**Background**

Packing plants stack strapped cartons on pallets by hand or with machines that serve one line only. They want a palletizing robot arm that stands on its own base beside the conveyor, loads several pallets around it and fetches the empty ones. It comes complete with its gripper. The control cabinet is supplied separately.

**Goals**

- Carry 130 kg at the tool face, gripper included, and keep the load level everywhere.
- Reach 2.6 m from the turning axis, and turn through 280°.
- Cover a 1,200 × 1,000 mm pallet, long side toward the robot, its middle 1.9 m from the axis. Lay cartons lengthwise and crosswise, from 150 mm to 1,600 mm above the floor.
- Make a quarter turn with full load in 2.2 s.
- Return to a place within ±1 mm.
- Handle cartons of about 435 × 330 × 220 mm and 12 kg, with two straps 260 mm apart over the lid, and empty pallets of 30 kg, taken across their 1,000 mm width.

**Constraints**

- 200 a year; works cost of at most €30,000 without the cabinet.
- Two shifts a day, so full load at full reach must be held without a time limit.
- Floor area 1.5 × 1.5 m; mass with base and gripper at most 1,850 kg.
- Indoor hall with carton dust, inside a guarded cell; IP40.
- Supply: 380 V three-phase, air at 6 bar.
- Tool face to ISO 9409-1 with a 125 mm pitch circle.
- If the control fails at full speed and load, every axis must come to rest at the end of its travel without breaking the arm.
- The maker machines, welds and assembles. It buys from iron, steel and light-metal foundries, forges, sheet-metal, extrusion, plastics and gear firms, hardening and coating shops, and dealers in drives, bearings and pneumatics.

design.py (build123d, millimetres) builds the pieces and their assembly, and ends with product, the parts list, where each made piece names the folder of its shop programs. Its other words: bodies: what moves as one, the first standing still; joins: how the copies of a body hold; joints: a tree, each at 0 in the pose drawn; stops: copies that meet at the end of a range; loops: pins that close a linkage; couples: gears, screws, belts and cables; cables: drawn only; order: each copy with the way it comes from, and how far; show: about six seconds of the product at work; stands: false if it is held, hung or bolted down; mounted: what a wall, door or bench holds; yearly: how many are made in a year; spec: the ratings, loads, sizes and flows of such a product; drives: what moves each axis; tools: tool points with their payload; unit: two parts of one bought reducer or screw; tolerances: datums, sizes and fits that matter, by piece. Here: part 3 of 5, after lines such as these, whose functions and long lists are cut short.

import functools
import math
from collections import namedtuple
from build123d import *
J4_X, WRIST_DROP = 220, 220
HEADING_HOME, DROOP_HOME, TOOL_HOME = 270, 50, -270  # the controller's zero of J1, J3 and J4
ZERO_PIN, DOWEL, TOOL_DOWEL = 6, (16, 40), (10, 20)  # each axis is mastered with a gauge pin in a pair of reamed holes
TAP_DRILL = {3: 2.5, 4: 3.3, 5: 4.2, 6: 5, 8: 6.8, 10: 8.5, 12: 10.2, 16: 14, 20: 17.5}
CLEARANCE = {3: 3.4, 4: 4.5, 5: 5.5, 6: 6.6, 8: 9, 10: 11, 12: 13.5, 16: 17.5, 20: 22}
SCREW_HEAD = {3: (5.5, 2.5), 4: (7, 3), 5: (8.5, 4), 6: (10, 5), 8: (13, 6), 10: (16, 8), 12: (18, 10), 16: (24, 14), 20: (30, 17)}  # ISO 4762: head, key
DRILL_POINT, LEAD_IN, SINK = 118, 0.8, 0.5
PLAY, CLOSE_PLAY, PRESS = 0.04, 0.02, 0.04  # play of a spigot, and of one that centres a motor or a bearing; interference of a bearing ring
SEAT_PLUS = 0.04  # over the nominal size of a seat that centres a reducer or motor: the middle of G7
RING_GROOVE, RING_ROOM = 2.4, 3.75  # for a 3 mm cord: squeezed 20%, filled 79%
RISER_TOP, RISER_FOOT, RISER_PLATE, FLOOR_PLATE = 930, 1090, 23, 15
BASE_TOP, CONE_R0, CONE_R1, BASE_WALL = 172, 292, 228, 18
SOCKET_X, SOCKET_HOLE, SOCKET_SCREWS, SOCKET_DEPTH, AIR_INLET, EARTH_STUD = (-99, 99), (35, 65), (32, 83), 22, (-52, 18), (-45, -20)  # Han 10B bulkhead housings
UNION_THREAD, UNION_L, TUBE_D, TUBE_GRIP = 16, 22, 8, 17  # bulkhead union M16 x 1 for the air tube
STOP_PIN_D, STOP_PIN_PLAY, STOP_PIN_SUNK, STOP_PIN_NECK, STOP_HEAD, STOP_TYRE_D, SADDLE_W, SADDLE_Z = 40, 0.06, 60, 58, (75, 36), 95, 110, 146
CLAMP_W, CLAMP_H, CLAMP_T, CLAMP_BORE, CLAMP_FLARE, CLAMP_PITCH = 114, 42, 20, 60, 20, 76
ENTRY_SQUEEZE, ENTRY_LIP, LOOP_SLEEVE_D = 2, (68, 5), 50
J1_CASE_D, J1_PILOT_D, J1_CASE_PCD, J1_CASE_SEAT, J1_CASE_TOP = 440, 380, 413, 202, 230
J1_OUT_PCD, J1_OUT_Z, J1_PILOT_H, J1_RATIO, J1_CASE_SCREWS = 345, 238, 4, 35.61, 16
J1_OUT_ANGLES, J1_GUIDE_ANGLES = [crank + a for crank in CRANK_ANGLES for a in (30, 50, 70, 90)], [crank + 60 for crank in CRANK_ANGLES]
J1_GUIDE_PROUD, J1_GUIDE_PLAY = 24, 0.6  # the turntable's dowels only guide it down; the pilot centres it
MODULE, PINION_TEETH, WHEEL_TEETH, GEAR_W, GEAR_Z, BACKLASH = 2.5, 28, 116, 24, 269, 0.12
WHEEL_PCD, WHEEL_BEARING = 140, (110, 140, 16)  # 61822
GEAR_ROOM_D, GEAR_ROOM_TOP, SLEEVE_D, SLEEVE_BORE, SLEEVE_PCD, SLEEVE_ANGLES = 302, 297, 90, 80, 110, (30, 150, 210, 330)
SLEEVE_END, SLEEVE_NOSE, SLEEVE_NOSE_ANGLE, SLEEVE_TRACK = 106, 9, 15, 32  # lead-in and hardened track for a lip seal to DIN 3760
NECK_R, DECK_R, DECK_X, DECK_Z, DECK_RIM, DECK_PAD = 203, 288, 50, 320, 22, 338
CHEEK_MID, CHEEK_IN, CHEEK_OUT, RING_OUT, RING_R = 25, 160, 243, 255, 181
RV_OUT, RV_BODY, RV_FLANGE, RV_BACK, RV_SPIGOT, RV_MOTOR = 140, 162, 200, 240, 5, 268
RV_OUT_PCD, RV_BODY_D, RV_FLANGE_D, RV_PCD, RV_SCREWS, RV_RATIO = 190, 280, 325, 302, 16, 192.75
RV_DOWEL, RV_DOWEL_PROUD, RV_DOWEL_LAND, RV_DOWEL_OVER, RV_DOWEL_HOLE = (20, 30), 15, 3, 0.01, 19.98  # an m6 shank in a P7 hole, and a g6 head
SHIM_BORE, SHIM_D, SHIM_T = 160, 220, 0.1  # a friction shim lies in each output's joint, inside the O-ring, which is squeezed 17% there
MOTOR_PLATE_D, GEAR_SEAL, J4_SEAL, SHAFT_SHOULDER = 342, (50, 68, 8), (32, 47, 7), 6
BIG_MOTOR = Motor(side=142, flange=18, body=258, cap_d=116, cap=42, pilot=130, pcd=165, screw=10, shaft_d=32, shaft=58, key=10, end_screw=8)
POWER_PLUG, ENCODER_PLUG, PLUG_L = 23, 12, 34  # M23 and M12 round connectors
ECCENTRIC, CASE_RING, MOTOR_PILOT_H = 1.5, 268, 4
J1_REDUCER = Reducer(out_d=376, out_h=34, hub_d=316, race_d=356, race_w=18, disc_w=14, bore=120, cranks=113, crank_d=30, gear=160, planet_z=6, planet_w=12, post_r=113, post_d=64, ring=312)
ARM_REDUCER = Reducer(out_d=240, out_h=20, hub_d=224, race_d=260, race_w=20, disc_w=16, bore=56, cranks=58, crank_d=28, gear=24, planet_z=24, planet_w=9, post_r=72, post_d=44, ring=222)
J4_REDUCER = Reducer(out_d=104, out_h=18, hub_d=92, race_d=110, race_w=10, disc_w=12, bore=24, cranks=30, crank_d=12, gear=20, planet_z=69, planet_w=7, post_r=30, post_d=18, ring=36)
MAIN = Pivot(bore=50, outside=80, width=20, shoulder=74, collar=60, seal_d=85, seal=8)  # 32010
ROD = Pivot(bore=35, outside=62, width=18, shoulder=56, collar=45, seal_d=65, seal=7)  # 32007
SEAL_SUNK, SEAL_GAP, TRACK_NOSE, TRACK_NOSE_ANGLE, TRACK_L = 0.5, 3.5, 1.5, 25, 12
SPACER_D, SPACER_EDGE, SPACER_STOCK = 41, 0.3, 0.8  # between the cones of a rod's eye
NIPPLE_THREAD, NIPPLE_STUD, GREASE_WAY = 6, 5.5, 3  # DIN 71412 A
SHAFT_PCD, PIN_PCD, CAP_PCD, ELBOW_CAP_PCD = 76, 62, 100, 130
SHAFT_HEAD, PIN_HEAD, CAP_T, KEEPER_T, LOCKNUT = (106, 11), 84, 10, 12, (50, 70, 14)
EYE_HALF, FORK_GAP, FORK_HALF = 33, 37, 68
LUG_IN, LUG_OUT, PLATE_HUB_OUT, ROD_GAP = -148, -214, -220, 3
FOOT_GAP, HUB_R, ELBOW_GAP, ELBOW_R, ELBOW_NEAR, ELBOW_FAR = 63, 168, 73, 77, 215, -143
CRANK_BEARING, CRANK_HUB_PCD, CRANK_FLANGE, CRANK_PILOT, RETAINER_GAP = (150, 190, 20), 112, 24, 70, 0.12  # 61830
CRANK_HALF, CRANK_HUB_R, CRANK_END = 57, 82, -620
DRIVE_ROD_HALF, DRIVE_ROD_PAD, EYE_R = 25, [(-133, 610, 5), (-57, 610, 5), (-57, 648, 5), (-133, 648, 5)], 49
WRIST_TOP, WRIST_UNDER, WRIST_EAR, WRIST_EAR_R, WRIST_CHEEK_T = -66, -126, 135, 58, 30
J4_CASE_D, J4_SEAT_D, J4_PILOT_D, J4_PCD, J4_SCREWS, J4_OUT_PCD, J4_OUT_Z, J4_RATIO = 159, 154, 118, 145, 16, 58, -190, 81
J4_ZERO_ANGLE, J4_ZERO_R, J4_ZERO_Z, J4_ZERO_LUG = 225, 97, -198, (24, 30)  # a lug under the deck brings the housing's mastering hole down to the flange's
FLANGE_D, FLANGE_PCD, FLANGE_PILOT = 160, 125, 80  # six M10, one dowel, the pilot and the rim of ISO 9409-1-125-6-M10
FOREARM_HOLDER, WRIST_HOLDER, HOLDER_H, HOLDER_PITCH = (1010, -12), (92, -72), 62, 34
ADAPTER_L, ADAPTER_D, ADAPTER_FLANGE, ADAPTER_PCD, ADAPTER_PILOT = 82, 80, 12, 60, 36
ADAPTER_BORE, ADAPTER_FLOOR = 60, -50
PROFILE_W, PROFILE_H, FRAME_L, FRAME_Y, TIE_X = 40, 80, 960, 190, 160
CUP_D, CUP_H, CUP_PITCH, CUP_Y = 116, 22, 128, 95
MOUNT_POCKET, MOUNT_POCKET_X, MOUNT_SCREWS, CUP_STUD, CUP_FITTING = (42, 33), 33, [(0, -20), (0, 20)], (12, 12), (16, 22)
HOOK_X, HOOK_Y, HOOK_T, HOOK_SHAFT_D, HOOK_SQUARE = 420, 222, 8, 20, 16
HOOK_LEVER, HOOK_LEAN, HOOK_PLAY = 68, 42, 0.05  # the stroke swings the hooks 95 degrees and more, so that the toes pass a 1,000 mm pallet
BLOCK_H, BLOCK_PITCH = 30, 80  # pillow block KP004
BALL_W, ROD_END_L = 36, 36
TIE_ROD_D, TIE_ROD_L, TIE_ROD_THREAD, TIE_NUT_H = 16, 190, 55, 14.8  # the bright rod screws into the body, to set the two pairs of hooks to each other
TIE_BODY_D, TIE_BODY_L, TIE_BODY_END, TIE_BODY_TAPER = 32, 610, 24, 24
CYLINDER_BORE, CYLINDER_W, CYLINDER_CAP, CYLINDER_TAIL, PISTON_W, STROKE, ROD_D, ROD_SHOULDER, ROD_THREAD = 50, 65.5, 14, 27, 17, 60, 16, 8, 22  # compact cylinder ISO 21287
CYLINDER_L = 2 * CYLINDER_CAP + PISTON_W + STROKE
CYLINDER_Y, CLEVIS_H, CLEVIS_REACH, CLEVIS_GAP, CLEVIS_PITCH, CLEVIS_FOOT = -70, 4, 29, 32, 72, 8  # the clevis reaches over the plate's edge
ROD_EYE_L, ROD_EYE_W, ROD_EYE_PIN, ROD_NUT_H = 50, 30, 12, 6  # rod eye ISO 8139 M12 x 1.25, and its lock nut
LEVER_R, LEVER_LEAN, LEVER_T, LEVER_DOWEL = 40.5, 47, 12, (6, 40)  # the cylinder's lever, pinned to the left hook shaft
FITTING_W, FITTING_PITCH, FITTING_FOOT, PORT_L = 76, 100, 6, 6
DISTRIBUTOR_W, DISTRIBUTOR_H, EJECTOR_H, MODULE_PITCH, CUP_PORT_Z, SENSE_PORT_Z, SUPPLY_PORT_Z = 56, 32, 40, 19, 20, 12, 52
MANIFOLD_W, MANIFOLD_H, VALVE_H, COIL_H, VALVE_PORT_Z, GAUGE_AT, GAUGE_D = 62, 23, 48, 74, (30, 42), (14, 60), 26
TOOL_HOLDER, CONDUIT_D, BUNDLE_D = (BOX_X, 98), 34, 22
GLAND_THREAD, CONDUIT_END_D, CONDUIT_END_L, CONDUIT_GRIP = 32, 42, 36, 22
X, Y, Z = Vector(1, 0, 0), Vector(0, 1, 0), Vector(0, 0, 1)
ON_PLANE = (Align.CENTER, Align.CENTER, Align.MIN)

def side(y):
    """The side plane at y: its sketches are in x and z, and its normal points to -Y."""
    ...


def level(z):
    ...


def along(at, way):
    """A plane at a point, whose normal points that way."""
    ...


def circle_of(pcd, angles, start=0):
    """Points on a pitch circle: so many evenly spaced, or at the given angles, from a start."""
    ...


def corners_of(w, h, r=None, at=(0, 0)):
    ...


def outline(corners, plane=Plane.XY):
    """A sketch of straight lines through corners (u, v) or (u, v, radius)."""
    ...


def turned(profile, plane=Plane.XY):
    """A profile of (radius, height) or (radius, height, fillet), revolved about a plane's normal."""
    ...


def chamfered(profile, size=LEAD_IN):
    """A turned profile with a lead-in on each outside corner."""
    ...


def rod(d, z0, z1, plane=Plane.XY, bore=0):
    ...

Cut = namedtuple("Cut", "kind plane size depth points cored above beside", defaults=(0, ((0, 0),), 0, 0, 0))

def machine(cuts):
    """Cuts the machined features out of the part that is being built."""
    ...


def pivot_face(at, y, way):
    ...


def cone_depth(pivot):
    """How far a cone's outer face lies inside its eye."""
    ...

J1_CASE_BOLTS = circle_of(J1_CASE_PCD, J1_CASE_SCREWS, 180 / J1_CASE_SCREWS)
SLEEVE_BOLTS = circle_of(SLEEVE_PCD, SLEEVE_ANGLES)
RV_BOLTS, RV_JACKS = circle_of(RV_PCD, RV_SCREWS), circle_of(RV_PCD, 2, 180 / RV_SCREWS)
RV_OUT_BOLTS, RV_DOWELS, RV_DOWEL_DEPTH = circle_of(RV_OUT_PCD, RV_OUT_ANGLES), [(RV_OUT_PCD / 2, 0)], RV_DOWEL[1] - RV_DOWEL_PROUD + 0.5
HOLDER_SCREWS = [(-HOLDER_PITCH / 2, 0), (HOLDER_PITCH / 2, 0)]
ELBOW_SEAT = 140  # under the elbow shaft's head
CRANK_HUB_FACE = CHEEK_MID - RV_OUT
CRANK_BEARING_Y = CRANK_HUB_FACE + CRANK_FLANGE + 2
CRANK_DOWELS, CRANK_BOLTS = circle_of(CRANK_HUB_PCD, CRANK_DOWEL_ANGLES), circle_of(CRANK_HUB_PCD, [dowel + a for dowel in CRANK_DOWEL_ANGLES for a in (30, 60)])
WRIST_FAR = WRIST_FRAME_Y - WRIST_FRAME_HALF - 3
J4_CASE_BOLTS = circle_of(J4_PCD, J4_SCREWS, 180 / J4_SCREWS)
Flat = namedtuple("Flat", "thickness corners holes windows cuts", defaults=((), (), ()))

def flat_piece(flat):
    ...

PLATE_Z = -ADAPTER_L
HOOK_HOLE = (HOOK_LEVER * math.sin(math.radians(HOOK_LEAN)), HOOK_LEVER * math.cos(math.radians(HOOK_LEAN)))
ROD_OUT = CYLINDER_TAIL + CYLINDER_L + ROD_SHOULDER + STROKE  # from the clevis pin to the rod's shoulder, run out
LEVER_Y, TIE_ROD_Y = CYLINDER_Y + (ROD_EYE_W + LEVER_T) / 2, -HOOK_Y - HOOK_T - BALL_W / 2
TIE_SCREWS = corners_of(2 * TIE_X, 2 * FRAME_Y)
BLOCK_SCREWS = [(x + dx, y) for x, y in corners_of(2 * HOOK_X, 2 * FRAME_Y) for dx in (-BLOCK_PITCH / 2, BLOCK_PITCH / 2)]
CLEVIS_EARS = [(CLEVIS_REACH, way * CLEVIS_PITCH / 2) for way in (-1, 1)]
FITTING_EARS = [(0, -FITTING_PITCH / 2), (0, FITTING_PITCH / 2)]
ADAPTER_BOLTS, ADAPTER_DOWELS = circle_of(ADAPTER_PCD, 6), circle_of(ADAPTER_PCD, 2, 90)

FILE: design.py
MOTOR_PLATE_T, MOTOR_PLATE_RIM, MOTOR_PLATE_SPIGOT = RV_MOTOR - RV_BACK + RV_SPIGOT, RV_MOTOR - RING_OUT - 0.5, RV_FLANGE_D - 1
MOTOR_PLATE_INNER, GREASE_PORTS = along((0, 0, -MOTOR_PLATE_T), -Z), [(0, -116), (0, 116)]
MOTOR_PLATE_CUTS = [
    Cut("seat", MOTOR_PLATE_INNER, RV_BODY_D + SEAT_PLUS, RV_SPIGOT + 0.1),  # centres plate and motor on the reducer itself
    Cut("bore", MOTOR_PLATE_INNER.offset(-RV_SPIGOT - 0.1), GEAR_SEAL[0] + 6, MOTOR_PLATE_T - RV_SPIGOT + 1.4),
    Cut("seat", level(0), BIG_MOTOR.pilot + SEAT_PLUS, 6), Cut("bore", level(-6), GEAR_SEAL[1], 12),
    Cut("sink", level(0), 20, 10, RV_BOLTS), Cut("drill", level(-10), CLEARANCE[12], MOTOR_PLATE_T - 9.5, RV_BOLTS),
    Cut("tap", level(0), BIG_MOTOR.screw, 20, circle_of(BIG_MOTOR.pcd, 4, 45)), Cut("tap", level(0), 10, 14, GREASE_PORTS), Cut("drill", level(0), 6, MOTOR_PLATE_T + 0.5, GREASE_PORTS),
]


def make_motor_plate():
    with BuildPart() as part:
        revolve(outline([(0, 0), (MOTOR_PLATE_D / 2, 0), (MOTOR_PLATE_D / 2, -MOTOR_PLATE_RIM), (MOTOR_PLATE_SPIGOT / 2, -MOTOR_PLATE_RIM),
                         (MOTOR_PLATE_SPIGOT / 2, -MOTOR_PLATE_T), (0, -MOTOR_PLATE_T)], Plane.XZ))
        rims = part.edges().filter_by(GeomType.CIRCLE).sort_by(Axis.Z)
        chamfer([rims[0], rims[-1]], LEAD_IN)
        machine(MOTOR_PLATE_CUTS)
    return part.part


# ---------------------------------------------------------------- Turned

# A turned piece: its profile of (radius, z) before the edges are broken, what the mill adds, and the size of the breaks.
Round = namedtuple("Round", "profile cuts edge", defaults=((), LEAD_IN))


def round_piece(piece):
    with BuildPart() as part:
        revolve(outline(chamfered(piece.profile, piece.edge), Plane.XZ))
        machine(piece.cuts)
    return part.part


def stepped(z0, *steps, bore=0):
    """A profile that rises from z0 in steps of (diameter, up to z)."""
    heights = [z0, *(z for _, z in steps)]
    return [(bore / 2, z0), *((d / 2, z) for (d, top), low in zip(steps, heights) for z in (low, top)), (bore / 2, heights[-1])]


def sunk(plane, size, through, points, washer=0):
    """Counterbored holes, in which the screws' heads lie flush."""
    return [Cut("sink", plane, SCREW_HEAD[size][0] + (1 if size < 8 else 2), size + SINK + washer, points), Cut("drill", plane, CLEARANCE[size], through + 0.5, points)]


def with_tracks(profile, pivot, *tracks):
    """The profile with a lead-in for a seal's lip at the start of each track: (z, the way in which the track runs)."""
    r, profile = (pivot.collar - PLAY) / 2, list(profile)
    for z, way in tracks:
        k = profile.index((r, z))
        profile[k:k + 1] = [(r - TRACK_NOSE * math.tan(math.radians(TRACK_NOSE_ANGLE)), z), (r, z + way * TRACK_NOSE)][::way]
    return profile


MAIN_RACE = FORK_HALF - cone_depth(MAIN)  # outer end of a bearing, from the middle of its eye
ROD_RACE = EYE_HALF - cone_depth(ROD)
LUG_T = LUG_IN - LUG_OUT
LUG_BACK = -EYE_HALF - ROD_GAP - LUG_T
ELBOW_NUT, WRIST_NUT = PLATE_HUB_OUT - 3, WRIST_FAR - 3
KEEPER_SCREWS = [(-9, 0), (9, 0)]


def main_shaft(seat, nut):
    """Its head is screwed to the near ear; its end has the M50 x 1.5 thread of the locknut that sets the bearings."""
    thread = stepped(nut - LOCKNUT[2] - 1.5, (LOCKNUT[0], nut + 4))
    seats = stepped(nut + 5, (MAIN.bore - CLOSE_PLAY, MAIN_RACE), (MAIN.collar - PLAY, seat), (SHAFT_HEAD[0], seat + SHAFT_HEAD[1]))
    return Round(with_tracks(thread[:-1] + seats[1:], MAIN, (MAIN_RACE, 1)), sunk(level(seat + SHAFT_HEAD[1]), 6, SHAFT_HEAD[1], circle_of(SHAFT_PCD, 4)))


def sleeve(pivot, length, ends=1):
    """With a seal's track at its first end, or at both."""
    return Round(with_tracks(stepped(0, (pivot.collar - PLAY, length), bore=pivot.bore + PLAY), pivot, *[(0, 1), (length, -1)][:ends]))


ELBOW_SHAFT, WRIST_SHAFT = main_shaft(ELBOW_SEAT, ELBOW_NUT), main_shaft(WRIST_EAR, WRIST_NUT)
ELBOW_SLEEVE = sleeve(MAIN, cone_depth(MAIN) - LUG_IN - MAIN_RACE, ends=2)
ELBOW_COLLAR = sleeve(MAIN, PLATE_HUB_OUT + cone_depth(MAIN) - ELBOW_NUT)
WRIST_SLEEVE = sleeve(MAIN, -WRIST_NUT - MAIN_RACE)
PIN_SPACER = sleeve(ROD, EYE_HALF + ROD_GAP - ROD_RACE)
SPACER_L = 2 * (ROD_RACE - ROD.width)
# It takes the screws' pull off the rollers. It is turned long, and ground to the measured gap of its own pair of cones less 0.02 of preload;
# it is drawn for the least gap. It clears both cages, and passes through a fitted cup.
BEARING_SPACER = Round(stepped(0, (SPACER_D, SPACER_L), bore=ROD.bore + PLAY), edge=SPACER_EDGE)
ELBOW_CAP = Round(stepped(-4, (108 - 0.1, 0), (2 * ELBOW_R - 5, CAP_T)), sunk(level(CAP_T), 6, CAP_T, circle_of(ELBOW_CAP_PCD, 4)))
NUT_CAP = Round([(37, 0), (56, 0), (56, 6), (41, 6), (41, 24), (0, 24), (0, 20), (37, 20)], [Cut("drill", along((0, 0, 0), -Z), CLEARANCE[6], 7, circle_of(CAP_PCD, 4))])
FORK_PIN = Round(with_tracks(stepped(10 - FORK_HALF, (ROD.bore - CLOSE_PLAY, ROD_RACE), (ROD.collar - PLAY, FORK_HALF), (PIN_HEAD, FORK_HALF + CAP_T)), ROD, (ROD_RACE, 1)),
                 [*sunk(level(FORK_HALF + CAP_T), 6, CAP_T, circle_of(PIN_PCD, 4)), Cut("tap", along((0, 0, 10 - FORK_HALF), -Z), 12, 22)])
PIN_CUP = Round(with_tracks([((ROD.bore + PLAY) / 2, ROD_RACE), ((ROD.collar - PLAY) / 2, ROD_RACE), ((ROD.collar - PLAY) / 2, FORK_HALF + 2), (7, FORK_HALF + 2), (7, FORK_HALF - 8),
                             ((ROD.bore + PLAY) / 2, FORK_HALF - 8)], ROD, (ROD_RACE, 1)))
LUG_PIN = Round(with_tracks(stepped(LUG_BACK + 4, (ROD.bore - CLOSE_PLAY, ROD_RACE), (ROD.collar - PLAY, EYE_HALF + 1), (PIN_HEAD, EYE_HALF + 7)), ROD, (ROD_RACE, 1)),
                [Cut("tap", along((0, 0, LUG_BACK + 4), -Z), 8, 16, KEEPER_SCREWS)])
PIN_KEEPER = Round(stepped(-3, (ROD.bore - 0.1, 0), (2 * EYE_R - 6, KEEPER_T)), sunk(level(KEEPER_T), 8, KEEPER_T + 3, KEEPER_SCREWS))

HUB_Z = -CRANK_HUB_FACE - SHIM_T
CRANK_HUB = Round([*stepped(CRANK_HALF - 5, (CRANK_PILOT - PLAY, CRANK_HALF), (CRANK_BEARING[0] + PRESS, -CRANK_BEARING_Y), (CRANK_BEARING[0] + 12, HUB_Z - CRANK_FLANGE),
                            (ARM_REDUCER.out_d, HUB_Z), (ARM_REDUCER.bore - PLAY, HUB_Z + 4))],
                  [*sunk(level(HUB_Z), 16, HUB_Z - CRANK_HALF, CRANK_BOLTS), Cut("ream", level(HUB_Z), RV_DOWEL_HOLE, RV_DOWEL_DEPTH, RV_DOWELS),
                   Cut("tap", level(HUB_Z), 16, CRANK_FLANGE + 4.5, RV_OUT_BOLTS), Cut("ream", along((0, 0, CRANK_HALF), -Z), DOWEL[0], HUB_Z - CRANK_HALF + 3, CRANK_DOWELS),
                   Cut("drill", along((0, 0, CRANK_HALF - 5), -Z), 8, HUB_Z - CRANK_HALF + 10)])
SLEEVE_TIP = SLEEVE_END - DECK_PAD
CABLE_SLEEVE = Round([(SLEEVE_BORE / 2, SLEEVE_TIP), ((SLEEVE_D - PLAY) / 2 - SLEEVE_NOSE * math.tan(math.radians(SLEEVE_NOSE_ANGLE)), SLEEVE_TIP),
                      *stepped(SLEEVE_TIP + SLEEVE_NOSE, (SLEEVE_D - PLAY, 0), (SLEEVE_PCD + 16, 8), bore=SLEEVE_BORE)[1:]], [Cut("drill", level(8), CLEARANCE[6], 9, SLEEVE_BOLTS)])
STOP_PIN = Round(stepped(-STOP_PIN_SUNK, (STOP_PIN_D - STOP_PIN_PLAY, STOP_PIN_NECK), (STOP_HEAD[0], STOP_PIN_NECK + STOP_HEAD[1])))
PINION_Z = -BIG_MOTOR.shaft - 1
PINION_BLANK = Round(stepped(PINION_Z, (MODULE * (PINION_TEETH + 2), PINION_Z + GEAR_W + 2), (50, -SHAFT_SHOULDER), bore=BIG_MOTOR.shaft_d))
PINION_KEYWAY = BIG_MOTOR.shaft_d / 2 + 3.3  # DIN 6885
PINION_WASHER = Round(stepped(0, (42, 4), bore=CLEARANCE[8]))
WHEEL_BLANK = Round([(J1_REDUCER.gear / 2, GEAR_Z + 3), (J1_REDUCER.gear / 2, GEAR_Z),
                     *stepped(GEAR_Z, (MODULE * (WHEEL_TEETH + 2), GEAR_Z + GEAR_W), (WHEEL_BEARING[0] + 10, GEAR_ROOM_TOP), (WHEEL_BEARING[0] + PRESS, GEAR_ROOM_TOP + WHEEL_BEARING[2]), bore=SLEEVE_D + 8)[1:],
                     (SLEEVE_D / 2 + 4, GEAR_Z + 3)], sunk(level(GEAR_Z + GEAR_W), 8, GEAR_W - 3, circle_of(WHEEL_PCD, 6)))
FLANGE_T = WRIST_DROP + J4_OUT_Z
FLANGE_FACE, FLANGE_BOLTS, FLANGE_DOWEL = along((0, 0, 0), -Z), circle_of(FLANGE_PCD, 6, 30), [(FLANGE_PCD / 2, 0)]
J4_DRAIN = Plane(Rot(0, 0, 67.5) * along((FLANGE_D / 2, 0, 21), X).location)
J4_ZERO = Plane(Rot(0, 0, J4_ZERO_ANGLE - TOOL_HOME) * along((FLANGE_D / 2, 0, WRIST_DROP + J4_ZERO_Z), X).location)  # in line with the housing's hole when J4 is at its zero
TOOL_FLANGE = Round([(0, 6), (FLANGE_PILOT / 2, 6), (FLANGE_PILOT / 2, 0), *stepped(0, (FLANGE_D, FLANGE_T), (J4_REDUCER.bore - PLAY, FLANGE_T + 4))[1:]],
                    [Cut("tap", FLANGE_FACE, 10, 20, FLANGE_BOLTS), Cut("ream", FLANGE_FACE, 10, 11, FLANGE_DOWEL), *sunk(FLANGE_FACE.offset(-6), 8, FLANGE_T - 6, circle_of(J4_OUT_PCD, 8)),
                     Cut("drill", level(FLANGE_T + 4), 8, 16), Cut("tap", J4_DRAIN, 10, 16), Cut("drill", J4_DRAIN, 6.5, FLANGE_D / 2 - 1), Cut("ream", J4_ZERO, ZERO_PIN, 10)])
TOOL_ADAPTER = Round([*stepped(PLATE_Z - 5, (ADAPTER_PILOT - PLAY, PLATE_Z), (ADAPTER_D, -ADAPTER_FLANGE), (FLANGE_D, 0), (FLANGE_PILOT - PLAY, 5))[:-1],
                      (ADAPTER_BORE / 2, 5), (ADAPTER_BORE / 2, ADAPTER_FLOOR), (0, ADAPTER_FLOOR)],
                     [Cut("drill", level(0), CLEARANCE[10], ADAPTER_FLANGE + 1, FLANGE_BOLTS), Cut("ream", level(0), 10.05, ADAPTER_FLANGE + 3, FLANGE_DOWEL),
                      Cut("tap", along((0, 0, PLATE_Z), -Z), 8, 21, ADAPTER_BOLTS), Cut("ream", along((0, 0, PLATE_Z), -Z), TOOL_DOWEL[0], TOOL_DOWEL[1] / 2 + 1, ADAPTER_DOWELS)])
HOOK_SHAFT_HALF = HOOK_Y + HOOK_T - 0.5
TIE_ROD_SPAN = math.hypot(2 * HOOK_X, 2 * HOOK_HOLE[1])
TIE_ROD_HALF = TIE_ROD_SPAN / 2 - ROD_END_L
SHAFT_CROSS = Plane(Rot(0, 0, -LEVER_LEAN) * along((HOOK_SHAFT_D / 2, 0, LEVER_Y), X).location)  # both shafts are made alike
HOOK_SHAFT_CUTS = [*(Cut("tap", along((0, 0, way * HOOK_SHAFT_HALF), Z * way), 8, 21) for way in (1, -1)), Cut("ream", SHAFT_CROSS, LEVER_DOWEL[0], HOOK_SHAFT_D + 3)]
TIE_ROD_BAR = Round(stepped(0, (TIE_ROD_D, TIE_ROD_L)), [Cut("tap", along((0, 0, 0), -Z), 10, 24)], edge=1.3)
TIE_BODY = Round([(0, 0), (TIE_BODY_END / 2, 0), (TIE_BODY_D / 2, TIE_BODY_TAPER), (TIE_BODY_D / 2, TIE_BODY_L - TIE_BODY_TAPER), (TIE_BODY_END / 2, TIE_BODY_L), (0, TIE_BODY_L)],
                 [*TIE_ROD_BAR.cuts, Cut("tap", level(TIE_BODY_L), TIE_ROD_D, 40)])


def make_elbow_shaft():
    return round_piece(ELBOW_SHAFT)


def make_wrist_shaft():
    return round_piece(WRIST_SHAFT)


def make_elbow_sleeve():
    return round_piece(ELBOW_SLEEVE)


def make_elbow_collar():
    return round_piece(ELBOW_COLLAR)


def make_wrist_sleeve():
    return round_piece(WRIST_SLEEVE)


def make_pin_spacer():
    return round_piece(PIN_SPACER)


def make_bearing_spacer():
    return round_piece(BEARING_SPACER)


def make_elbow_cap():
    return round_piece(ELBOW_CAP)


def make_nut_cap():
    return round_piece(NUT_CAP)


def make_fork_pin():
    return round_piece(FORK_PIN)


def make_pin_cup():
    return round_piece(PIN_CUP)


def make_lug_pin():
    return round_piece(LUG_PIN)


def make_pin_keeper():
    return round_piece(PIN_KEEPER)


def make_crank_hub():
    return round_piece(CRANK_HUB)


def make_cable_sleeve():
    return round_piece(CABLE_SLEEVE)


def make_stop_pin():
    return round_piece(STOP_PIN)


def make_stop_tyre():
    return ring(STOP_HEAD[0], STOP_TYRE_D, STOP_HEAD[1])


def make_pinion_washer():
    return round_piece(PINION_WASHER)


def make_tool_flange():
    return round_piece(TOOL_FLANGE)


def make_tool_adapter():
    return round_piece(TOOL_ADAPTER)


def tooth_gaps(teeth):
    """A sketch of all that lies outside an involute wheel with a tooth on +X."""
    pitch = MODULE * teeth / 2
    base, root, tip = pitch * math.cos(math.radians(20)), pitch - 1.25 * MODULE, pitch + MODULE + 0.2

    def flank(radius, tooth, hand):
        def involute(r):
            angle = math.acos(min(base / r, 1))
            return math.tan(angle) - angle
        angle = 2 * math.pi * tooth / teeth + hand * ((math.pi * MODULE / 2 - BACKLASH) / (2 * pitch) + involute(pitch) - involute(radius))
        return Vector(radius * math.cos(angle), radius * math.sin(angle))

    low, edges = max(base, root), []
    for k in range(teeth):
        edges += [Edge.make_three_point_arc(flank(low, k, -1), flank(pitch, k, -1), flank(tip, k, -1)), Edge.make_line(flank(tip, k, -1), flank(tip, k, 1)),
                  Edge.make_three_point_arc(flank(tip, k, 1), flank(pitch, k, 1), flank(low, k, 1)), Edge.make_line(flank(root, k, 1), flank(root, k + 1, -1))]
        edges += [Edge.make_line(flank(low, k, hand), flank(root, k, hand)) for hand in (1, -1) if low > root]
    return Face(Wire.make_circle(tip + 5), [Wire.combine(edges)[0]])


def make_j1_pinion():
    with BuildPart() as part:
        add(round_piece(PINION_BLANK))
        extrude(level(PINION_Z - 1) * tooth_gaps(PINION_TEETH), GEAR_W + 4, mode=Mode.SUBTRACT)
        Box(PINION_KEYWAY, BIG_MOTOR.key, 3 * BIG_MOTOR.shaft, align=(Align.MIN, Align.CENTER, Align.CENTER), mode=Mode.SUBTRACT)
    return part.part


def make_centre_gear():
    with BuildPart() as part:
        add(round_piece(WHEEL_BLANK))
        extrude(level(GEAR_Z - 1) * tooth_gaps(WHEEL_TEETH), GEAR_W + 2, mode=Mode.SUBTRACT, clean=False)
    return part.part


def make_hook_shaft():
    with BuildPart() as part:
        Cylinder((HOOK_SHAFT_D - HOOK_PLAY) / 2, 2 * HOOK_SHAFT_HALF)
        with BuildSketch(level(HOOK_Y), along((0, 0, -HOOK_Y), -Z)):
            Circle(HOOK_SHAFT_D)
            Rectangle(HOOK_SQUARE, HOOK_SQUARE, mode=Mode.SUBTRACT)
        extrude(amount=HOOK_T, mode=Mode.SUBTRACT)
        machine(HOOK_SHAFT_CUTS)
    return part.part


def make_tie_rod():
    return round_piece(TIE_ROD_BAR)


def make_tie_rod_body():
    return round_piece(TIE_BODY)


# ---------------------------------------------------------------- Gripper frame: 40 x 80 slotted profile with one closed face

def profile_section():
    """The outline and the voids, with the closed face toward -X."""
    w, h = PROFILE_W / 2, PROFILE_H / 2
    slot = [(0, -4), (4, -4), (4, -10), (7, -10), (12, -5), (12, 5), (7, 10), (4, 10), (4, 4), (0, 4)]  # depth, across
    rim = [(-w, -h), *((a, d - h) for d, a in slot), (w, -h), *((w - d, y + a) for y in (-w, w) for d, a in slot), (w, h), *((-a, h - d) for d, a in slot), (-w, h)]
    voids = [[(max(d, 2.5) - w, y + a) for d, a in ((0, -10), *slot[3:7], (0, 10))] for y in (-w, w)]
    voids += [[(x, y + v) for x, v in circle_of(TAP_DRILL[8], 24)] for y in (-w, w)]
    return rim, [*voids, [(-17, -7), (-11, -7), (-6, -12), (6, -12), (11, -7), (17, -7), (17, 7), (11, 7), (6, 12), (-6, 12), (-11, 7), (-17, 7)]]


CROSS_HALF = FRAME_Y - PROFILE_W / 2
PORTS = [(0, -PROFILE_W / 2), (0, PROFILE_W / 2)]
CROSS_SCREWS = corners_of(PROFILE_W, 2 * HOOK_X)
FRAME_RAIL_CUTS = [Cut("drill", along((0, PROFILE_H / 2, 0), Y), CLEARANCE[8], PROFILE_H + 0.5, sorted({(0, x) for x, _ in TIE_SCREWS + BLOCK_SCREWS})),
                   Cut("sink", along((-PROFILE_W / 2, 0, 0), -X), 15, 12.5, CROSS_SCREWS), Cut("drill", along((-PROFILE_W / 2, 0, 0), -X), CLEARANCE[8], PROFILE_W + 0.5, CROSS_SCREWS)]
CROSS_RAIL_CUTS = [Cut("tap", along((0, 0, way * CROSS_HALF), Z * way), 8, 26, PORTS) for way in (1, -1)]


def profile_piece(half, cuts):
    rim, voids = profile_section()
    with BuildPart() as part:
        with BuildSketch(level(-half)):
            add(outline(rim))
            add([outline(void) for void in voids], mode=Mode.SUBTRACT)
        extrude(amount=2 * half)
        machine(cuts)
    return part.part


def make_frame_rail():
    return profile_piece(FRAME_L / 2, FRAME_RAIL_CUTS)


def make_cross_rail():
    return profile_piece(CROSS_HALF, CROSS_RAIL_CUTS)


# ---------------------------------------------------------------- Bought: fasteners, bearings, seals

def ring(bore, outside, width, z=0):
    with BuildPart() as part:
        revolve(outline(stepped(z, (outside, z + width), bore=bore), Plane.XZ))
    return part.part


def make_screw(size, length):
    head, key = SCREW_HEAD[size]
    with BuildPart() as part:
        revolve(outline([(0, -length), (size / 2 - 0.5, -length), (size / 2, 0.5 - length), (size / 2, 0), (head / 2, 0), (head / 2, 0.9 * size), (head / 2 - 0.1 * size, size), (0, size)], Plane.XZ))
        with BuildSketch(level(size)):
            RegularPolygon(key / 2, 6, major_radius=False)
        extrude(amount=-0.55 * size, mode=Mode.SUBTRACT)
    return part.part


def make_nut(size, flats, height):
    with BuildPart() as part:
        with BuildSketch():
            RegularPolygon(flats / 2, 6, major_radius=False)
        extrude(amount=height)
        Hole(size / 2)
    return part.part


def make_locknut():
    with BuildPart() as part:
        add(ring(*LOCKNUT))
        with PolarLocations(LOCKNUT[1] / 2, 4):
            Box(5, 6, 3 * LOCKNUT[2], mode=Mode.SUBTRACT)
    return part.part


def make_anchor():
    """An M20 anchor with its washer and nut; the 170 mm that are bonded into the floor are left off"""
    with BuildPart() as part:
        revolve(outline(stepped(-FLOOR_PLATE, (20, 0), (37, 3), (20, 44)), Plane.XZ))
        with BuildSketch(level(3)):
            RegularPolygon(15, 6, major_radius=False)
        extrude(amount=18)
    return part.part


def make_stud_part(thread, length, d, height, bore=0):
    """A round body on a threaded stud; the spanner flats of the glands are left off"""
    with BuildPart() as part:
        revolve(outline(stepped(-length, (thread, 0), (d, height), bore=bore), Plane.XZ))
        fillet(part.edges().filter_by(GeomType.CIRCLE).group_by(Axis.Z)[-1].sort_by(SortBy.RADIUS)[-1], d / 10)
    return part.part


def make_grease_plug():
    with BuildPart() as part:
        add(make_stud_part(10, 10, 15, 4))
        with BuildSketch(level(4)):
            RegularPolygon(2.5, 6, major_radius=False)
        extrude(amount=-5, mode=Mode.SUBTRACT)
    return part.part

def make_grease_nipple():
    with BuildPart() as part:
        revolve(outline([(0, -NIPPLE_STUD), (NIPPLE_THREAD / 2, -NIPPLE_STUD), (NIPPLE_THREAD / 2, 3), (2.2, 5.5), (3.4, 7.5, 1.5), (2, 10), (0, 10)], Plane.XZ))
        with BuildSketch():
            RegularPolygon(3.5, 6, major_radius=False)
        extrude(amount=3)
    return part.part


def make_dowel(d, length):
    with BuildPart() as part:
        revolve(outline(chamfered(stepped(0, (d, length)), d / 10), Plane.XZ))
    return part.part


def make_diamond_pin():
    """A round shank, a neck, and a head that is relieved to two lands, which look along Y: it takes up 0.16 mm either way along X."""
    d, length = RV_DOWEL
    shank, flank = length - RV_DOWEL_PROUD, d / 2 - 1
    tip = d / 2 * flank / (flank - RV_DOWEL_LAND / 2)
    with BuildPart() as part:
        revolve(outline(chamfered(stepped(0, (d + RV_DOWEL_OVER, shank), (d - 3, shank + 1.5), (d - RV_DOWEL_OVER, length)), 1), Plane.XZ))
        with BuildSketch(level(length)):
            Circle(d)
            Polygon((flank, 0), (0, tip), (-flank, 0), (0, -tip), align=None, mode=Mode.SUBTRACT)
        extrude(amount=-RV_DOWEL_PROUD, mode=Mode.SUBTRACT)
    return part.part


def make_o_ring(bore):
    with BuildPart() as part:
        Torus(bore / 2 + 1.5, 1.5)
    return part.part


def make_inner_ring(bore, outside, width):
    return ring(bore, bore + 0.35 * (outside - bore), width)


def make_outer_ring(bore, outside, width):
    """With the balls and shields."""
    return ring(bore + 0.35 * (outside - bore) + 0.06, outside, width)


def make_bearing_cup(pivot):
    r = pivot.outside / 2
    with BuildPart() as part:
        revolve(outline([(r - 6, 0), (r, 0), (r, pivot.width - 4), (r - 2.5, pivot.width - 4)], Plane.XZ))
    return part.part


def make_bearing_cone(pivot):
    """The inner ring with its rollers."""
    r, bore = pivot.outside / 2 - 0.03, pivot.bore / 2
    with BuildPart() as part:
        revolve(outline([(bore, 0), (r - 6, 0), (r - 2.5, pivot.width - 4), (bore + 6, pivot.width - 1), (bore + 6, pivot.width), (bore, pivot.width)], Plane.XZ))
    return part.part


def make_seal(bore, outside, width):
    r0, r1 = bore / 2, outside / 2
    with BuildPart() as part:
        revolve(outline([(r0, 0), (r0 + 2, 0), (r0 + 3, width - 2), (r1 - 2, width - 2), (r1 - 2, 0), (r1, 0), (r1, width), (r0 + 1, width), (r0, 2)], Plane.XZ))
    return part.part


# ---------------------------------------------------------------- Bought: servo motors, shaft toward -Z from the flange

def motor_rooms(m):
    """The bore, and the ends of stator and brake; the bearings' outside diameter and width."""
    return 0.84 * m.side, 0.68 * m.body, m.body - 8, 2 * m.shaft_d - 4, round(0.45 * m.shaft_d)


def power_socket(m):
    return along((0, m.side / 2 + 22, m.body - 38), -Z)


def encoder_socket(m):
    return along((0, m.cap_d / 2 + 6, m.body + m.cap / 2), Y)


def make_motor_housing(m):
    bore, stator_end, brake_end, race_d, race_w = motor_rooms(m)
    with BuildPart() as part:
        with BuildSketch():
            RectangleRounded(m.side, m.side, m.side / 14)
            with PolarLocations(m.pcd / 2, 4, 45):
                Circle(CLEARANCE[m.screw] / 2, mode=Mode.SUBTRACT)
        extrude(amount=m.flange)
        with BuildSketch(level(m.flange)):
            Rectangle(m.side - 2, m.side - 2)
            with PolarLocations(m.pcd / 2 + 11, 4, 45):
                Circle(m.screw + 12, mode=Mode.SUBTRACT)  # flutes for the screws
        extrude(amount=m.body - m.flange)
        with BuildSketch(level(m.body - 44)):
            Rectangle(m.side, m.side)
            Rectangle(m.side - 5, m.side - 5, mode=Mode.SUBTRACT)
        extrude(amount=2, mode=Mode.SUBTRACT)  # seam of the end shield
        revolve(outline([(0, m.body), (m.cap_d / 2, m.body), (m.cap_d / 2 - 2, m.body + m.cap, 9), (0, m.body + m.cap)], Plane.XZ))
        add([turned(stepped(0, (m.side / 10, 8), (m.side / 20, 11)), Plane((x, y, m.body))) for x, y in circle_of(m.cap_d + m.side / 20, 4, 45)])  # the cap's lugs and screws
        with Locations((0, m.side / 2 + 17, m.body - 23)):
            Box(30, 40, 30)
        add([rod(m.pilot - CLOSE_PLAY, -MOTOR_PILOT_H, 0), rod(POWER_PLUG, 0, 10, power_socket(m)), turned(stepped(-12, (20, 0), (ENCODER_PLUG, 10)), encoder_socket(m))])
        revolve(outline(stepped(-MOTOR_PILOT_H, (m.shaft_d + 4, 2), (race_d, 2 + race_w), (bore, stator_end + 4), (race_d, stator_end + 4 + race_w), (bore, brake_end), (m.shaft_d, m.body),
                                (m.cap_d - 16, m.body + m.cap - 5)), Plane.XZ), mode=Mode.SUBTRACT)
    return part.part


def make_motor_rotor(m):
    bore, stator_end, brake_end, _, race_w = motor_rooms(m)
    with BuildPart() as part:
        revolve(outline(stepped(-m.shaft, (m.shaft_d - 0.01, -SHAFT_SHOULDER), (m.shaft_d + 3, race_w + 18), (bore * 0.56, stator_end - 12), (m.shaft_d + 3, brake_end - 2), (9, m.body + 16)), Plane.XZ))
        with BuildSketch(Plane.YZ.offset(m.shaft_d / 2 - 4)), Locations((0, -m.shaft / 2 - 3)):
            SlotOverall(m.shaft - 14, m.key - 0.02, rotation=90)
        extrude(amount=4 + min(0.4 * m.key, 3))
        add(rod(m.end_screw, -m.shaft, 2.8 * m.end_screw - m.shaft), mode=Mode.SUBTRACT)
    return part.part


def make_motor_stator(m):
    """The laminations with their end windings."""
    bore, z1, _, _, race_w = motor_rooms(m)
    r0, r1, z0 = bore * 0.28 + 0.8, bore / 2, race_w + 6
    with BuildPart() as part:
        revolve(outline([(r0 + 3, z0), (r1 - 5, z0), (r1 - 5, z0 + 12), (r1, z0 + 12), (r1, z1 - 12), (r1 - 5, z1 - 12), (r1 - 5, z1), (r0 + 3, z1), (r0, z1 - 12), (r0, z0 + 12)], Plane.XZ))
    return part.part


def make_motor_bearing(m):
    return ring(m.shaft_d + 3.06, *motor_rooms(m)[3:])


def make_motor_brake(m):
    bore, stator_end, brake_end, _, race_w = motor_rooms(m)
    return ring(m.shaft_d + 3.4, bore - 6, brake_end - stator_end - race_w - 4, stator_end + race_w + 4)


def make_motor_encoder(m):
    return ring(9.4, 0.55 * m.cap_d, m.cap - 12, m.body)


def make_plug(thread):
    with BuildPart() as part:
        revolve(outline([(0, 11), (thread / 2, 11), (thread / 2, 0), *stepped(0, (thread + 4, 14), (thread + 2, PLUG_L - 8), (thread - 2, PLUG_L))[1:]], Plane.XZ))
    return part.part


# ---------------------------------------------------------------- Bought: cycloidal reducers, from the output face back

def stages(r):
    """Where the first main bearing begins and ends, and where the second does."""
    first = r.out_h + 2
    second = first + r.race_w + 2 * r.disc_w + 3
    return first, first + r.race_w, second, second + r.race_w


def reducer_case(r, outside, cuts, ring_d=0):
    first, discs, second, _ = stages(r)
    end = outside[-1][1]
    with BuildPart() as part:
        revolve(outline(outside, Plane.XZ))
        revolve(outline(stepped(0, (r.out_d + 1, first), (r.race_d, discs), (r.hub_d + 6, second), (r.race_d, end + 1)), Plane.XZ), mode=Mode.SUBTRACT)
        if ring_d:
            add(rod(ring_d + 7, end - RING_GROOVE, end, bore=ring_d - 1), mode=Mode.SUBTRACT)
        machine(cuts)
    return part.part


def reducer_carrier(r, cuts, bolts=()):
    """Output flange, three posts and the hold flange."""
    _, discs, second, end = stages(r)
    with BuildPart() as part:
        revolve(outline(stepped(0, (r.out_d - PLAY, r.out_h), (r.hub_d, discs), bore=r.bore), Plane.XZ))
        with BuildSketch(level(discs)), PolarLocations(r.post_r, 3, 60):
            Circle(r.post_d / 2)
        extrude(amount=second - discs)
        add([rod(r.hub_d, second, end, bore=min(r.bore, SLEEVE_D)), *(rod(24, discs, second, Plane((x, y, 0))) for x, y in bolts)])
        for x, y in circle_of(2 * r.cranks, 3):
            add(rod(r.crank_d, min(r.planet_z, r.out_h), end, Plane((x, y, 0))), mode=Mode.SUBTRACT)
            add(rod(2 * r.cranks - r.gear + 2, r.planet_z - 0.5, r.planet_z + r.planet_w + 0.5, Plane((x, y, 0))), mode=Mode.SUBTRACT)
        add(rod(r.ring + 7, 0, RING_GROOVE, bore=r.ring - 1), mode=Mode.SUBTRACT)
        machine(cuts)
    return part.part


def make_main_bearing(r):
    return ring(r.hub_d + 0.06, r.race_d, r.race_w)


def make_cycloid_disc(r, bolts=()):
    """It runs off centre; the second disc is the same piece turned over."""
    with BuildPart() as part:
        with BuildSketch(), Locations((0, ECCENTRIC)):
            Circle(r.hub_d / 2 + 2.9 - ECCENTRIC)
            Circle(r.bore / 2 + ECCENTRIC + 0.5, mode=Mode.SUBTRACT)
            for d, points in ((r.crank_d + 6, circle_of(2 * r.cranks, 3)), (r.post_d + 4, circle_of(2 * r.post_r, 3, 60)), (30, bolts)):
                for point in points:
                    with Locations(point):
                        Circle(d / 2, mode=Mode.SUBTRACT)
        extrude(amount=r.disc_w / 2, both=True)
    return part.part


def make_crankshaft(r):
    """With its two eccentrics and its planet gear."""
    _, discs, second, end = stages(r)
    with BuildPart() as part:
        add([rod(r.crank_d, min(r.planet_z, r.out_h), max(end, r.planet_z + 1)), rod(2 * r.cranks - r.gear - 0.2, r.planet_z, r.planet_z + r.planet_w)])
        with Locations((0, ECCENTRIC, discs + 1), (0, -ECCENTRIC, second - 1 - r.disc_w)):
            Cylinder(r.crank_d / 2 + 3, r.disc_w, align=ON_PLANE)
    return part.part


def make_input_gear(r, m, motor_z, seal_d):
    """Keyed on the motor's shaft and drawn against its shoulder."""
    socket, end = motor_z - m.shaft - 1, motor_z - SHAFT_SHOULDER
    with BuildPart() as part:
        revolve(outline(stepped(r.planet_z, (r.gear, max(socket - 8, r.planet_z + r.planet_w + 0.5)), (seal_d, end), bore=CLEARANCE[m.end_screw]), Plane.XZ))
        with BuildSketch(level(socket)):
            Circle(m.shaft_d / 2)
            Rectangle(m.shaft_d / 2 + 3.3, m.key, align=(Align.MIN, Align.CENTER))
        extrude(amount=end - socket, mode=Mode.SUBTRACT)
    return part.part


def make_j1_case():
    seat = along((0, 0, J1_OUT_Z - J1_CASE_SEAT), -Z)
    outside = stepped(J1_OUT_Z - J1_CASE_TOP, (J1_CASE_D, J1_OUT_Z - BASE_TOP), (J1_PILOT_D - PLAY, stages(J1_REDUCER)[3] + 2))
    with BuildPart() as part:
        add(reducer_case(J1_REDUCER, outside, [Cut("pocket", seat, CLEARANCE[12], J1_CASE_SEAT - BASE_TOP, J1_CASE_BOLTS)]))
        with BuildSketch(seat), PolarLocations(J1_CASE_PCD / 2 + 10, J1_CASE_SCREWS, 180 / J1_CASE_SCREWS):
            SlotOverall(46, 26)
        extrude(amount=J1_CASE_TOP - J1_CASE_SEAT, mode=Mode.SUBTRACT)
    return part.part


def make_j1_carrier():
    r = J1_REDUCER
    return reducer_carrier(r, [Cut("pocket", FLANGE_FACE, 16, 26, circle_of(J1_OUT_PCD, J1_OUT_ANGLES)),
                               Cut("pocket", FLANGE_FACE, DOWEL[0] + J1_GUIDE_PLAY, J1_GUIDE_PROUD + 2, circle_of(J1_OUT_PCD, J1_GUIDE_ANGLES)),
                               Cut("pocket", FLANGE_FACE, r.gear + 4, r.planet_z + r.planet_w + 0.05)])


def make_j1_input_sleeve():
    r, top = J1_REDUCER, J1_OUT_Z - GEAR_Z - 3
    with BuildPart() as part:
        revolve(outline(stepped(top, (r.gear - PLAY, r.planet_z + r.planet_w), (r.bore - 0.06, 50), bore=SLEEVE_D + 8), Plane.XZ))
        machine([Cut("pocket", along((0, 0, top), -Z), 8, 16, circle_of(WHEEL_PCD, 6))])
    return part.part


def make_arm_case():
    """Two threads in its flange jack it out of its seat."""
    back, flange = RV_BACK - RV_OUT, RV_FLANGE - RV_OUT
    outside = stepped(RV_BODY - RV_OUT, (RV_BODY_D - CLOSE_PLAY, flange), (RV_FLANGE_D, back - RV_SPIGOT), (RV_BODY_D - CLOSE_PLAY, back))
    return reducer_case(ARM_REDUCER, outside, [Cut("pocket", level(back), CLEARANCE[12], back - flange, RV_BOLTS), Cut("pocket", level(back), 12, back - flange, RV_JACKS)], CASE_RING)


def make_arm_carrier():
    back = stages(ARM_REDUCER)[3]
    return reducer_carrier(ARM_REDUCER, [Cut("pocket", level(back), 26, 16, RV_OUT_BOLTS), Cut("pocket", level(back), CLEARANCE[16], back, RV_OUT_BOLTS),
                                         Cut("pocket", FLANGE_FACE, RV_DOWEL[0] + PLAY, RV_DOWEL_PROUD + 1, RV_DOWELS)], RV_OUT_BOLTS)


def make_friction_shim():
    """Its diamond grains bite into both faces of the joint."""
    return flat_piece(Flat(SHIM_T, SHIM_D, [(SHIM_BORE, [(0, 0)]), (CLEARANCE[16], RV_OUT_BOLTS), (RV_DOWEL[0] + 1, RV_DOWELS)]))


J4_CASE_H, J4_CASE_GRIP = WRIST_UNDER - J4_OUT_Z, 48


def make_j4_case():
    return reducer_case(J4_REDUCER, stepped(3, (J4_CASE_D, J4_CASE_H), (J4_PILOT_D - PLAY, J4_CASE_H + 8)),
                        [Cut("pocket", FLANGE_FACE, 11, J4_CASE_H - J4_CASE_GRIP, J4_CASE_BOLTS), Cut("pocket", FLANGE_FACE, CLEARANCE[6], J4_CASE_H, J4_CASE_BOLTS)])


def make_j4_carrier():
    return reducer_carrier(J4_REDUCER, [Cut("pocket", FLANGE_FACE, 8, 17, circle_of(J4_OUT_PCD, 8))])


# ---------------------------------------------------------------- Bought: harness and gripper fittings

def make_socket():
    """With its one locking lever, which swings toward +X."""
    with BuildPart() as part:
        with BuildSketch():
            RectangleRounded(43, 93, 4)
            with GridLocations(*SOCKET_SCREWS, 2, 2):
                Circle(CLEARANCE[4] / 2, mode=Mode.SUBTRACT)
        extrude(amount=4)
        extrude(outline(corners_of(43, 73, 5)), 29)
        extrude(outline([(-6, -37.5), (42, -37.5, 5), (42, 37.5, 5), (-6, 37.5), (-6, 35), (32, 35), (32, -35), (-6, -35)], level(14)), 12)
        add(rod(8, -40, 40, along((0, 0, 20), Y)))
        extrude(outline(corners_of(34, 64, 2)), -SOCKET_DEPTH)
        extrude(outline(corners_of(35, 65, 2), level(29)), -8, mode=Mode.SUBTRACT)
        with Locations(level(21)), GridLocations(7, 7, 4, 8):
            Hole(1.5, 6)
    return part.part


def make_air_inlet():
    """A bulkhead union, with a push-in collet for the tube at each end."""
    end = UNION_L - TUBE_GRIP
    with BuildPart() as part:
        with BuildSketch():
            RegularPolygon(11, 6, major_radius=False)
        extrude(amount=5)
        revolve(outline(stepped(-UNION_L, (13, 4 - UNION_L), (UNION_THREAD, UNION_L - 4), (13, UNION_L)), Plane.XZ))
        revolve(outline(stepped(-UNION_L, (TUBE_D, -end), (TUBE_D - 2, end), (TUBE_D, UNION_L)), Plane.XZ), mode=Mode.SUBTRACT)
    return part.part


def make_earth_lug():
    with BuildPart() as part:
        with BuildSketch():
            SlotCenterPoint((-7, 0), (0, 0), 12)
            Circle(3.2, mode=Mode.SUBTRACT)
        extrude(amount=0.8)
        add(rod(6, 0, 10, Plane((-14, 0, 0)), bore=4))
    return part.part


def make_grommet(hole, length, lip, bore):
    with BuildPart() as part:
        revolve(outline(stepped(-length, (hole + 1, 0), (lip, 3), bore=bore), Plane.XZ))
    return part.part


def make_conduit_end(stud):
    """It locks into the conduit's corrugations; its M32 thread is a stud of that length or, with none, inside."""
    with BuildPart() as part:
        revolve(outline(chamfered(stepped(0, (CONDUIT_END_D, CONDUIT_END_L), bore=24 if stud else GLAND_THREAD)), Plane.XZ))
        if stud:
            add(rod(GLAND_THREAD, -stud, 1, bore=24))
        add(rod(CONDUIT_D, CONDUIT_END_L - CONDUIT_GRIP, CONDUIT_END_L), mode=Mode.SUBTRACT)
    return part.part


# Where each lead rises through J1: x, y and diameter
LEADS = {"J1 power": (-8, 5, 13), "J1 encoder": (-5, 17, 7), "J2 power": (7, 5, 13), "J2 encoder": (5, 17, 7), "J3 power": (0, -9, 13), "J3 encoder": (-12, -13, 7),
         "J4 power": (13, -7, 9), "J4 encoder": (9, -17, 7), "tool": (-16, -4, 7), "air": (19, 2, 8)}


def make_cable_entry():
    """The insert of a harness clamp, with a lip on each side. One grips every lead at the head of the sleeve and one in the base, so that J1 twists them between the two and not at their plugs."""
    lip_d, lip = ENTRY_LIP
    with BuildPart() as part:
        revolve(outline(stepped(-lip, (lip_d, 0), (CLAMP_BORE + ENTRY_SQUEEZE, CLAMP_T), (lip_d, CLAMP_T + lip)), Plane.XZ))
        for x, y, d in LEADS.values():
            with Locations((x, y)):
                Hole(d / 2)
    return part.part


def make_cable_holder():
    with BuildPart() as part:
        with BuildSketch():
            SlotOverall(HOLDER_PITCH + 18, 24)
            with Locations(*HOLDER_SCREWS):
                Circle(CLEARANCE[6] / 2, mode=Mode.SUBTRACT)
        extrude(amount=6)
        with BuildSketch(Plane.YZ):
            Polygon((-12, 0), (12, 0), (22, HOLDER_H), (-22, HOLDER_H), align=None)
            with Locations((0, HOLDER_H)):
                Circle(CONDUIT_D / 2 + 11)
                Circle(CONDUIT_D / 2, mode=Mode.SUBTRACT)
        extrude(amount=10, both=True)
    return part.part


def make_pillow_block():
    with BuildPart() as part:
        with BuildSketch():
            SlotOverall(BLOCK_PITCH + 20, 20)
            with GridLocations(BLOCK_PITCH, 0, 2, 1):
                Circle(CLEARANCE[8] / 2, mode=Mode.SUBTRACT)
        extrude(amount=10)
        with BuildSketch(Plane.XZ):
            Rectangle(50, BLOCK_H, align=(Align.CENTER, Align.MIN))
            with Locations((0, BLOCK_H)):
                Circle(26)
                Circle(14.03, mode=Mode.SUBTRACT)
        extrude(amount=8, both=True)
    return part.part


INSERT_SCREW = along((16, 0, 13), X)
EJECTOR_SCREWS = [(-19, -24), (19, 24)]


def make_bearing_insert():
    with BuildPart() as part:
        revolve(outline(stepped(-11, (32, -8.05), (28, 8.05), (32, 18), bore=HOOK_SHAFT_D), Plane.XZ))
        add(rod(5, -8, 0, INSERT_SCREW), mode=Mode.SUBTRACT)
    return part.part


def make_set_screw(size, length):
    with BuildPart() as part:
        revolve(outline([(0, -length), (0.35 * size, -length), (size / 2, 0.15 * size - length), (size / 2, 0), (0, 0)], Plane.XZ))
        with BuildSketch():
            RegularPolygon(size / 4, 6, major_radius=False)
        extrude(amount=-0.4 * size, mode=Mode.SUBTRACT)
    return part.part


def make_rod_end():
    with BuildPart() as part:
        Cylinder(14, 10)
        add(turned(stepped(12, (10, ROD_END_L - 5), (17, ROD_END_L), (10, ROD_END_L + 18)), along((0, 0, 0), X)))
        Sphere(9.53, mode=Mode.SUBTRACT)
    return part.part


def make_rod_eye():
    with BuildPart() as part:
        Cylinder(16, 12)
        add(turned(stepped(14, (12, 19), (17.5, ROD_EYE_L - 6), (22, ROD_EYE_L)), along((0, 0, 0), X)))
        add(rod(ROD_EYE_PIN, ROD_EYE_L - ROD_THREAD, ROD_EYE_L, along((0, 0, 0), X)), mode=Mode.SUBTRACT)
        Sphere(0.95 * ROD_EYE_PIN + 0.03, mode=Mode.SUBTRACT)
    return part.part


def make_rod_end_ball(pin, width):
    """With its two spacer bushes."""
    with BuildPart() as part:
        Sphere(0.95 * pin)
        Cylinder(0.75 * pin, width)
        Hole(pin / 2 + 0.02)
    return part.part


def collet(plane, tube):
    """A push-in port on a face."""
    return turned(stepped(-1, (tube + 5, PORT_L - 2), (tube + 2, PORT_L)), plane)


def port(x, z, way, half=FITTING_W / 2):
    """A place on a fitting's back or, with way -1, on its front."""
    return pivot_face((x, z), way * half, way)


CYLINDER_PORTS = [port(0, CYLINDER_TAIL + z, 1, CYLINDER_W / 2) for z in (CYLINDER_CAP / 2, CYLINDER_L - CYLINDER_CAP / 2)]


def make_cylinder_barrel():
    """Along +Z from its clevis pin, which lies along Y: swivel flange, end caps, and the tube with its sensor slots."""
    tube, front = CYLINDER_TAIL + CYLINDER_CAP, CYLINDER_TAIL + CYLINDER_L
    with BuildPart() as part:
        with BuildSketch(level(tube)):
            RectangleRounded(CYLINDER_W - 1.5, CYLINDER_W - 1.5, 8)
            with PolarLocations(CYLINDER_W / 2, 4), GridLocations(0, 20, 1, 2):
                Rectangle(10, 5, mode=Mode.SUBTRACT)
        extrude(amount=CYLINDER_L - 2 * CYLINDER_CAP)
        with BuildSketch(level(CYLINDER_TAIL), level(front - CYLINDER_CAP)):
            RectangleRounded(CYLINDER_W, CYLINDER_W, 8)
        extrude(amount=CYLINDER_CAP)
        extrude(outline(corners_of(CYLINDER_W - 6, CYLINDER_W - 6, 6), level(CYLINDER_TAIL)), -9)
        with BuildSketch(Plane.XZ):
            SlotCenterPoint((0, CYLINDER_TAIL / 3), (0, 0), 2 * ROD_EYE_PIN)
            Circle(ROD_EYE_PIN / 2 + 0.03, mode=Mode.SUBTRACT)
        extrude(amount=CLEVIS_GAP / 2 - 0.1, both=True)
        add([collet(plane, 6) for plane in CYLINDER_PORTS])
        revolve(outline(stepped(tube - 0.05, (CYLINDER_BORE, front - CYLINDER_CAP + 0.05), (ROD_D + 0.06, front)), Plane.XZ), mode=Mode.SUBTRACT)
    return part.part


def make_cylinder_piston():
    back = CYLINDER_TAIL + CYLINDER_CAP + STROKE
    with BuildPart() as part:
        revolve(outline(stepped(back, (CYLINDER_BORE - 0.06, back + PISTON_W), (ROD_D, ROD_OUT), (ROD_EYE_PIN, ROD_OUT + ROD_THREAD)), Plane.XZ))
    return part.part


def make_cylinder_clevis():
    cheek = 8
    with BuildPart() as part:
        extrude(outline(corners_of(22, CLEVIS_PITCH + 18, 4, (CLEVIS_REACH, 0))), CLEVIS_FOOT)
        with Locations(*CLEVIS_EARS):
            Hole(CLEARANCE[6] / 2)
        for y in (CLEVIS_GAP / 2 + cheek, -CLEVIS_GAP / 2):
            extrude(outline([(-13, CLEVIS_H - 13, 11), (8, CLEVIS_H - 13, 6), (14, 0), (CLEVIS_REACH + 11, 0), (CLEVIS_REACH + 11, CLEVIS_FOOT), (18, CLEVIS_H + 13, 10),
                             (-13, CLEVIS_H + 13, 11)], side(y)), cheek)
        add(rod(ROD_EYE_PIN, -CLEVIS_GAP / 2 - cheek, CLEVIS_GAP / 2 + cheek, along((0, 0, CLEVIS_H), Y)))
    return part.part


def make_suction_cup():
    r, (thread, stud) = CUP_D / 2, CUP_STUD
    with BuildPart() as part:
        revolve(outline([(3, stud), (thread / 2, stud), (thread / 2, 0), (r - 26, 0, 12), (r, 2 - CUP_H), (r, -CUP_H), (r - 7, -CUP_H), (r - 27, -9), (3, -8)], Plane.XZ))
    return part.part


BRANCH_PORTS = [along((hand * 7, 0, 28), Z) for hand in (-1, 1)]


def make_cup_branch():
    """A cup's fitting with two ports: a tube leads on from it to the next cup."""
    with BuildPart() as part:
        add(make_stud_part(*CUP_STUD, *CUP_FITTING, 6))
        extrude(outline(corners_of(28, 18, 8), level(12)), 16)
        add([collet(plane, 6) for plane in BRANCH_PORTS])
    return part.part


def fitting_foot(width=30):
    """The foot of a valve block, distributor, switch, filter or box, with its two ears."""
    with BuildPart() as part:
        with BuildSketch():
            RectangleRounded(width, FITTING_PITCH + 14, 3)
            with Locations(*FITTING_EARS):
                Circle(CLEARANCE[5] / 2, mode=Mode.SUBTRACT)
        extrude(amount=FITTING_FOOT)
    return part.part


CUP_PORTS, SENSE_PORT, SUPPLY_PORT = [port(k * MODULE_PITCH, CUP_PORT_Z, 1) for k in (-1, 0, 1)], port(MODULE_PITCH, SENSE_PORT_Z, -1), port(0, SUPPLY_PORT_Z, 1)


def make_vacuum_distributor():
    with BuildPart() as part:
        add(fitting_foot())
        extrude(outline(corners_of(DISTRIBUTOR_W, FITTING_W, 3)), DISTRIBUTOR_H)
        add([*(collet(plane, 6) for plane in CUP_PORTS), collet(SENSE_PORT, 4)])
        add([rod(6, -8, PORT_L + 1, plane) for plane in CUP_PORTS], mode=Mode.SUBTRACT)
        with Locations(level(DISTRIBUTOR_H)), Locations(*EJECTOR_SCREWS):
            Hole(2, 12)
    return part.part


def make_ejector():
    """Three round-nosed nozzle modules side by side on their distributor, each with its nozzle plug in front and its silencer's slots on top."""
    top = DISTRIBUTOR_H + EJECTOR_H
    with BuildPart() as part:
        with BuildSketch(level(DISTRIBUTOR_H)), GridLocations(MODULE_PITCH, 0, 3, 1):
            add(outline([(x, y, 8 if y < 0 else 3.5) for x, y in corners_of(MODULE_PITCH - 1, FITTING_W)]))
        extrude(amount=EJECTOR_H)
        fillet(part.edges().group_by(Axis.Z)[-1], 3)
        extrude(outline(corners_of(2 * MODULE_PITCH, FITTING_W - 20), level(DISTRIBUTOR_H)), EJECTOR_H - 4)
        add([collet(SUPPLY_PORT, 6), *(rod(9, -4, 1.5, port(k * MODULE_PITCH, SUPPLY_PORT_Z, -1)) for k in (-1, 0, 1))])
        with BuildSketch(level(top)), GridLocations(MODULE_PITCH, 6, 3, 5):
            Rectangle(10, 2.5)
        extrude(amount=-3, mode=Mode.SUBTRACT)
        with Locations(level(top)), Locations(*EJECTOR_SCREWS):
            Hole(CLEARANCE[4] / 2)
    return part.part


# The outer valves feed the ejectors, and the middle one both ends of the cylinder.
EJECTOR_VALVES, CYLINDER_VALVE = [port(k * MODULE_PITCH, VALVE_PORT_Z[1], 1) for k in (-1, 1)], [port(0, z, 1) for z in VALVE_PORT_Z]
VALVE_INLET, VALVE_PLUG, GAUGE_SEAT = port(0, MANIFOLD_H - 7, 1), port(-MODULE_PITCH, MANIFOLD_H - 7, 1), port(*GAUGE_AT, -1)
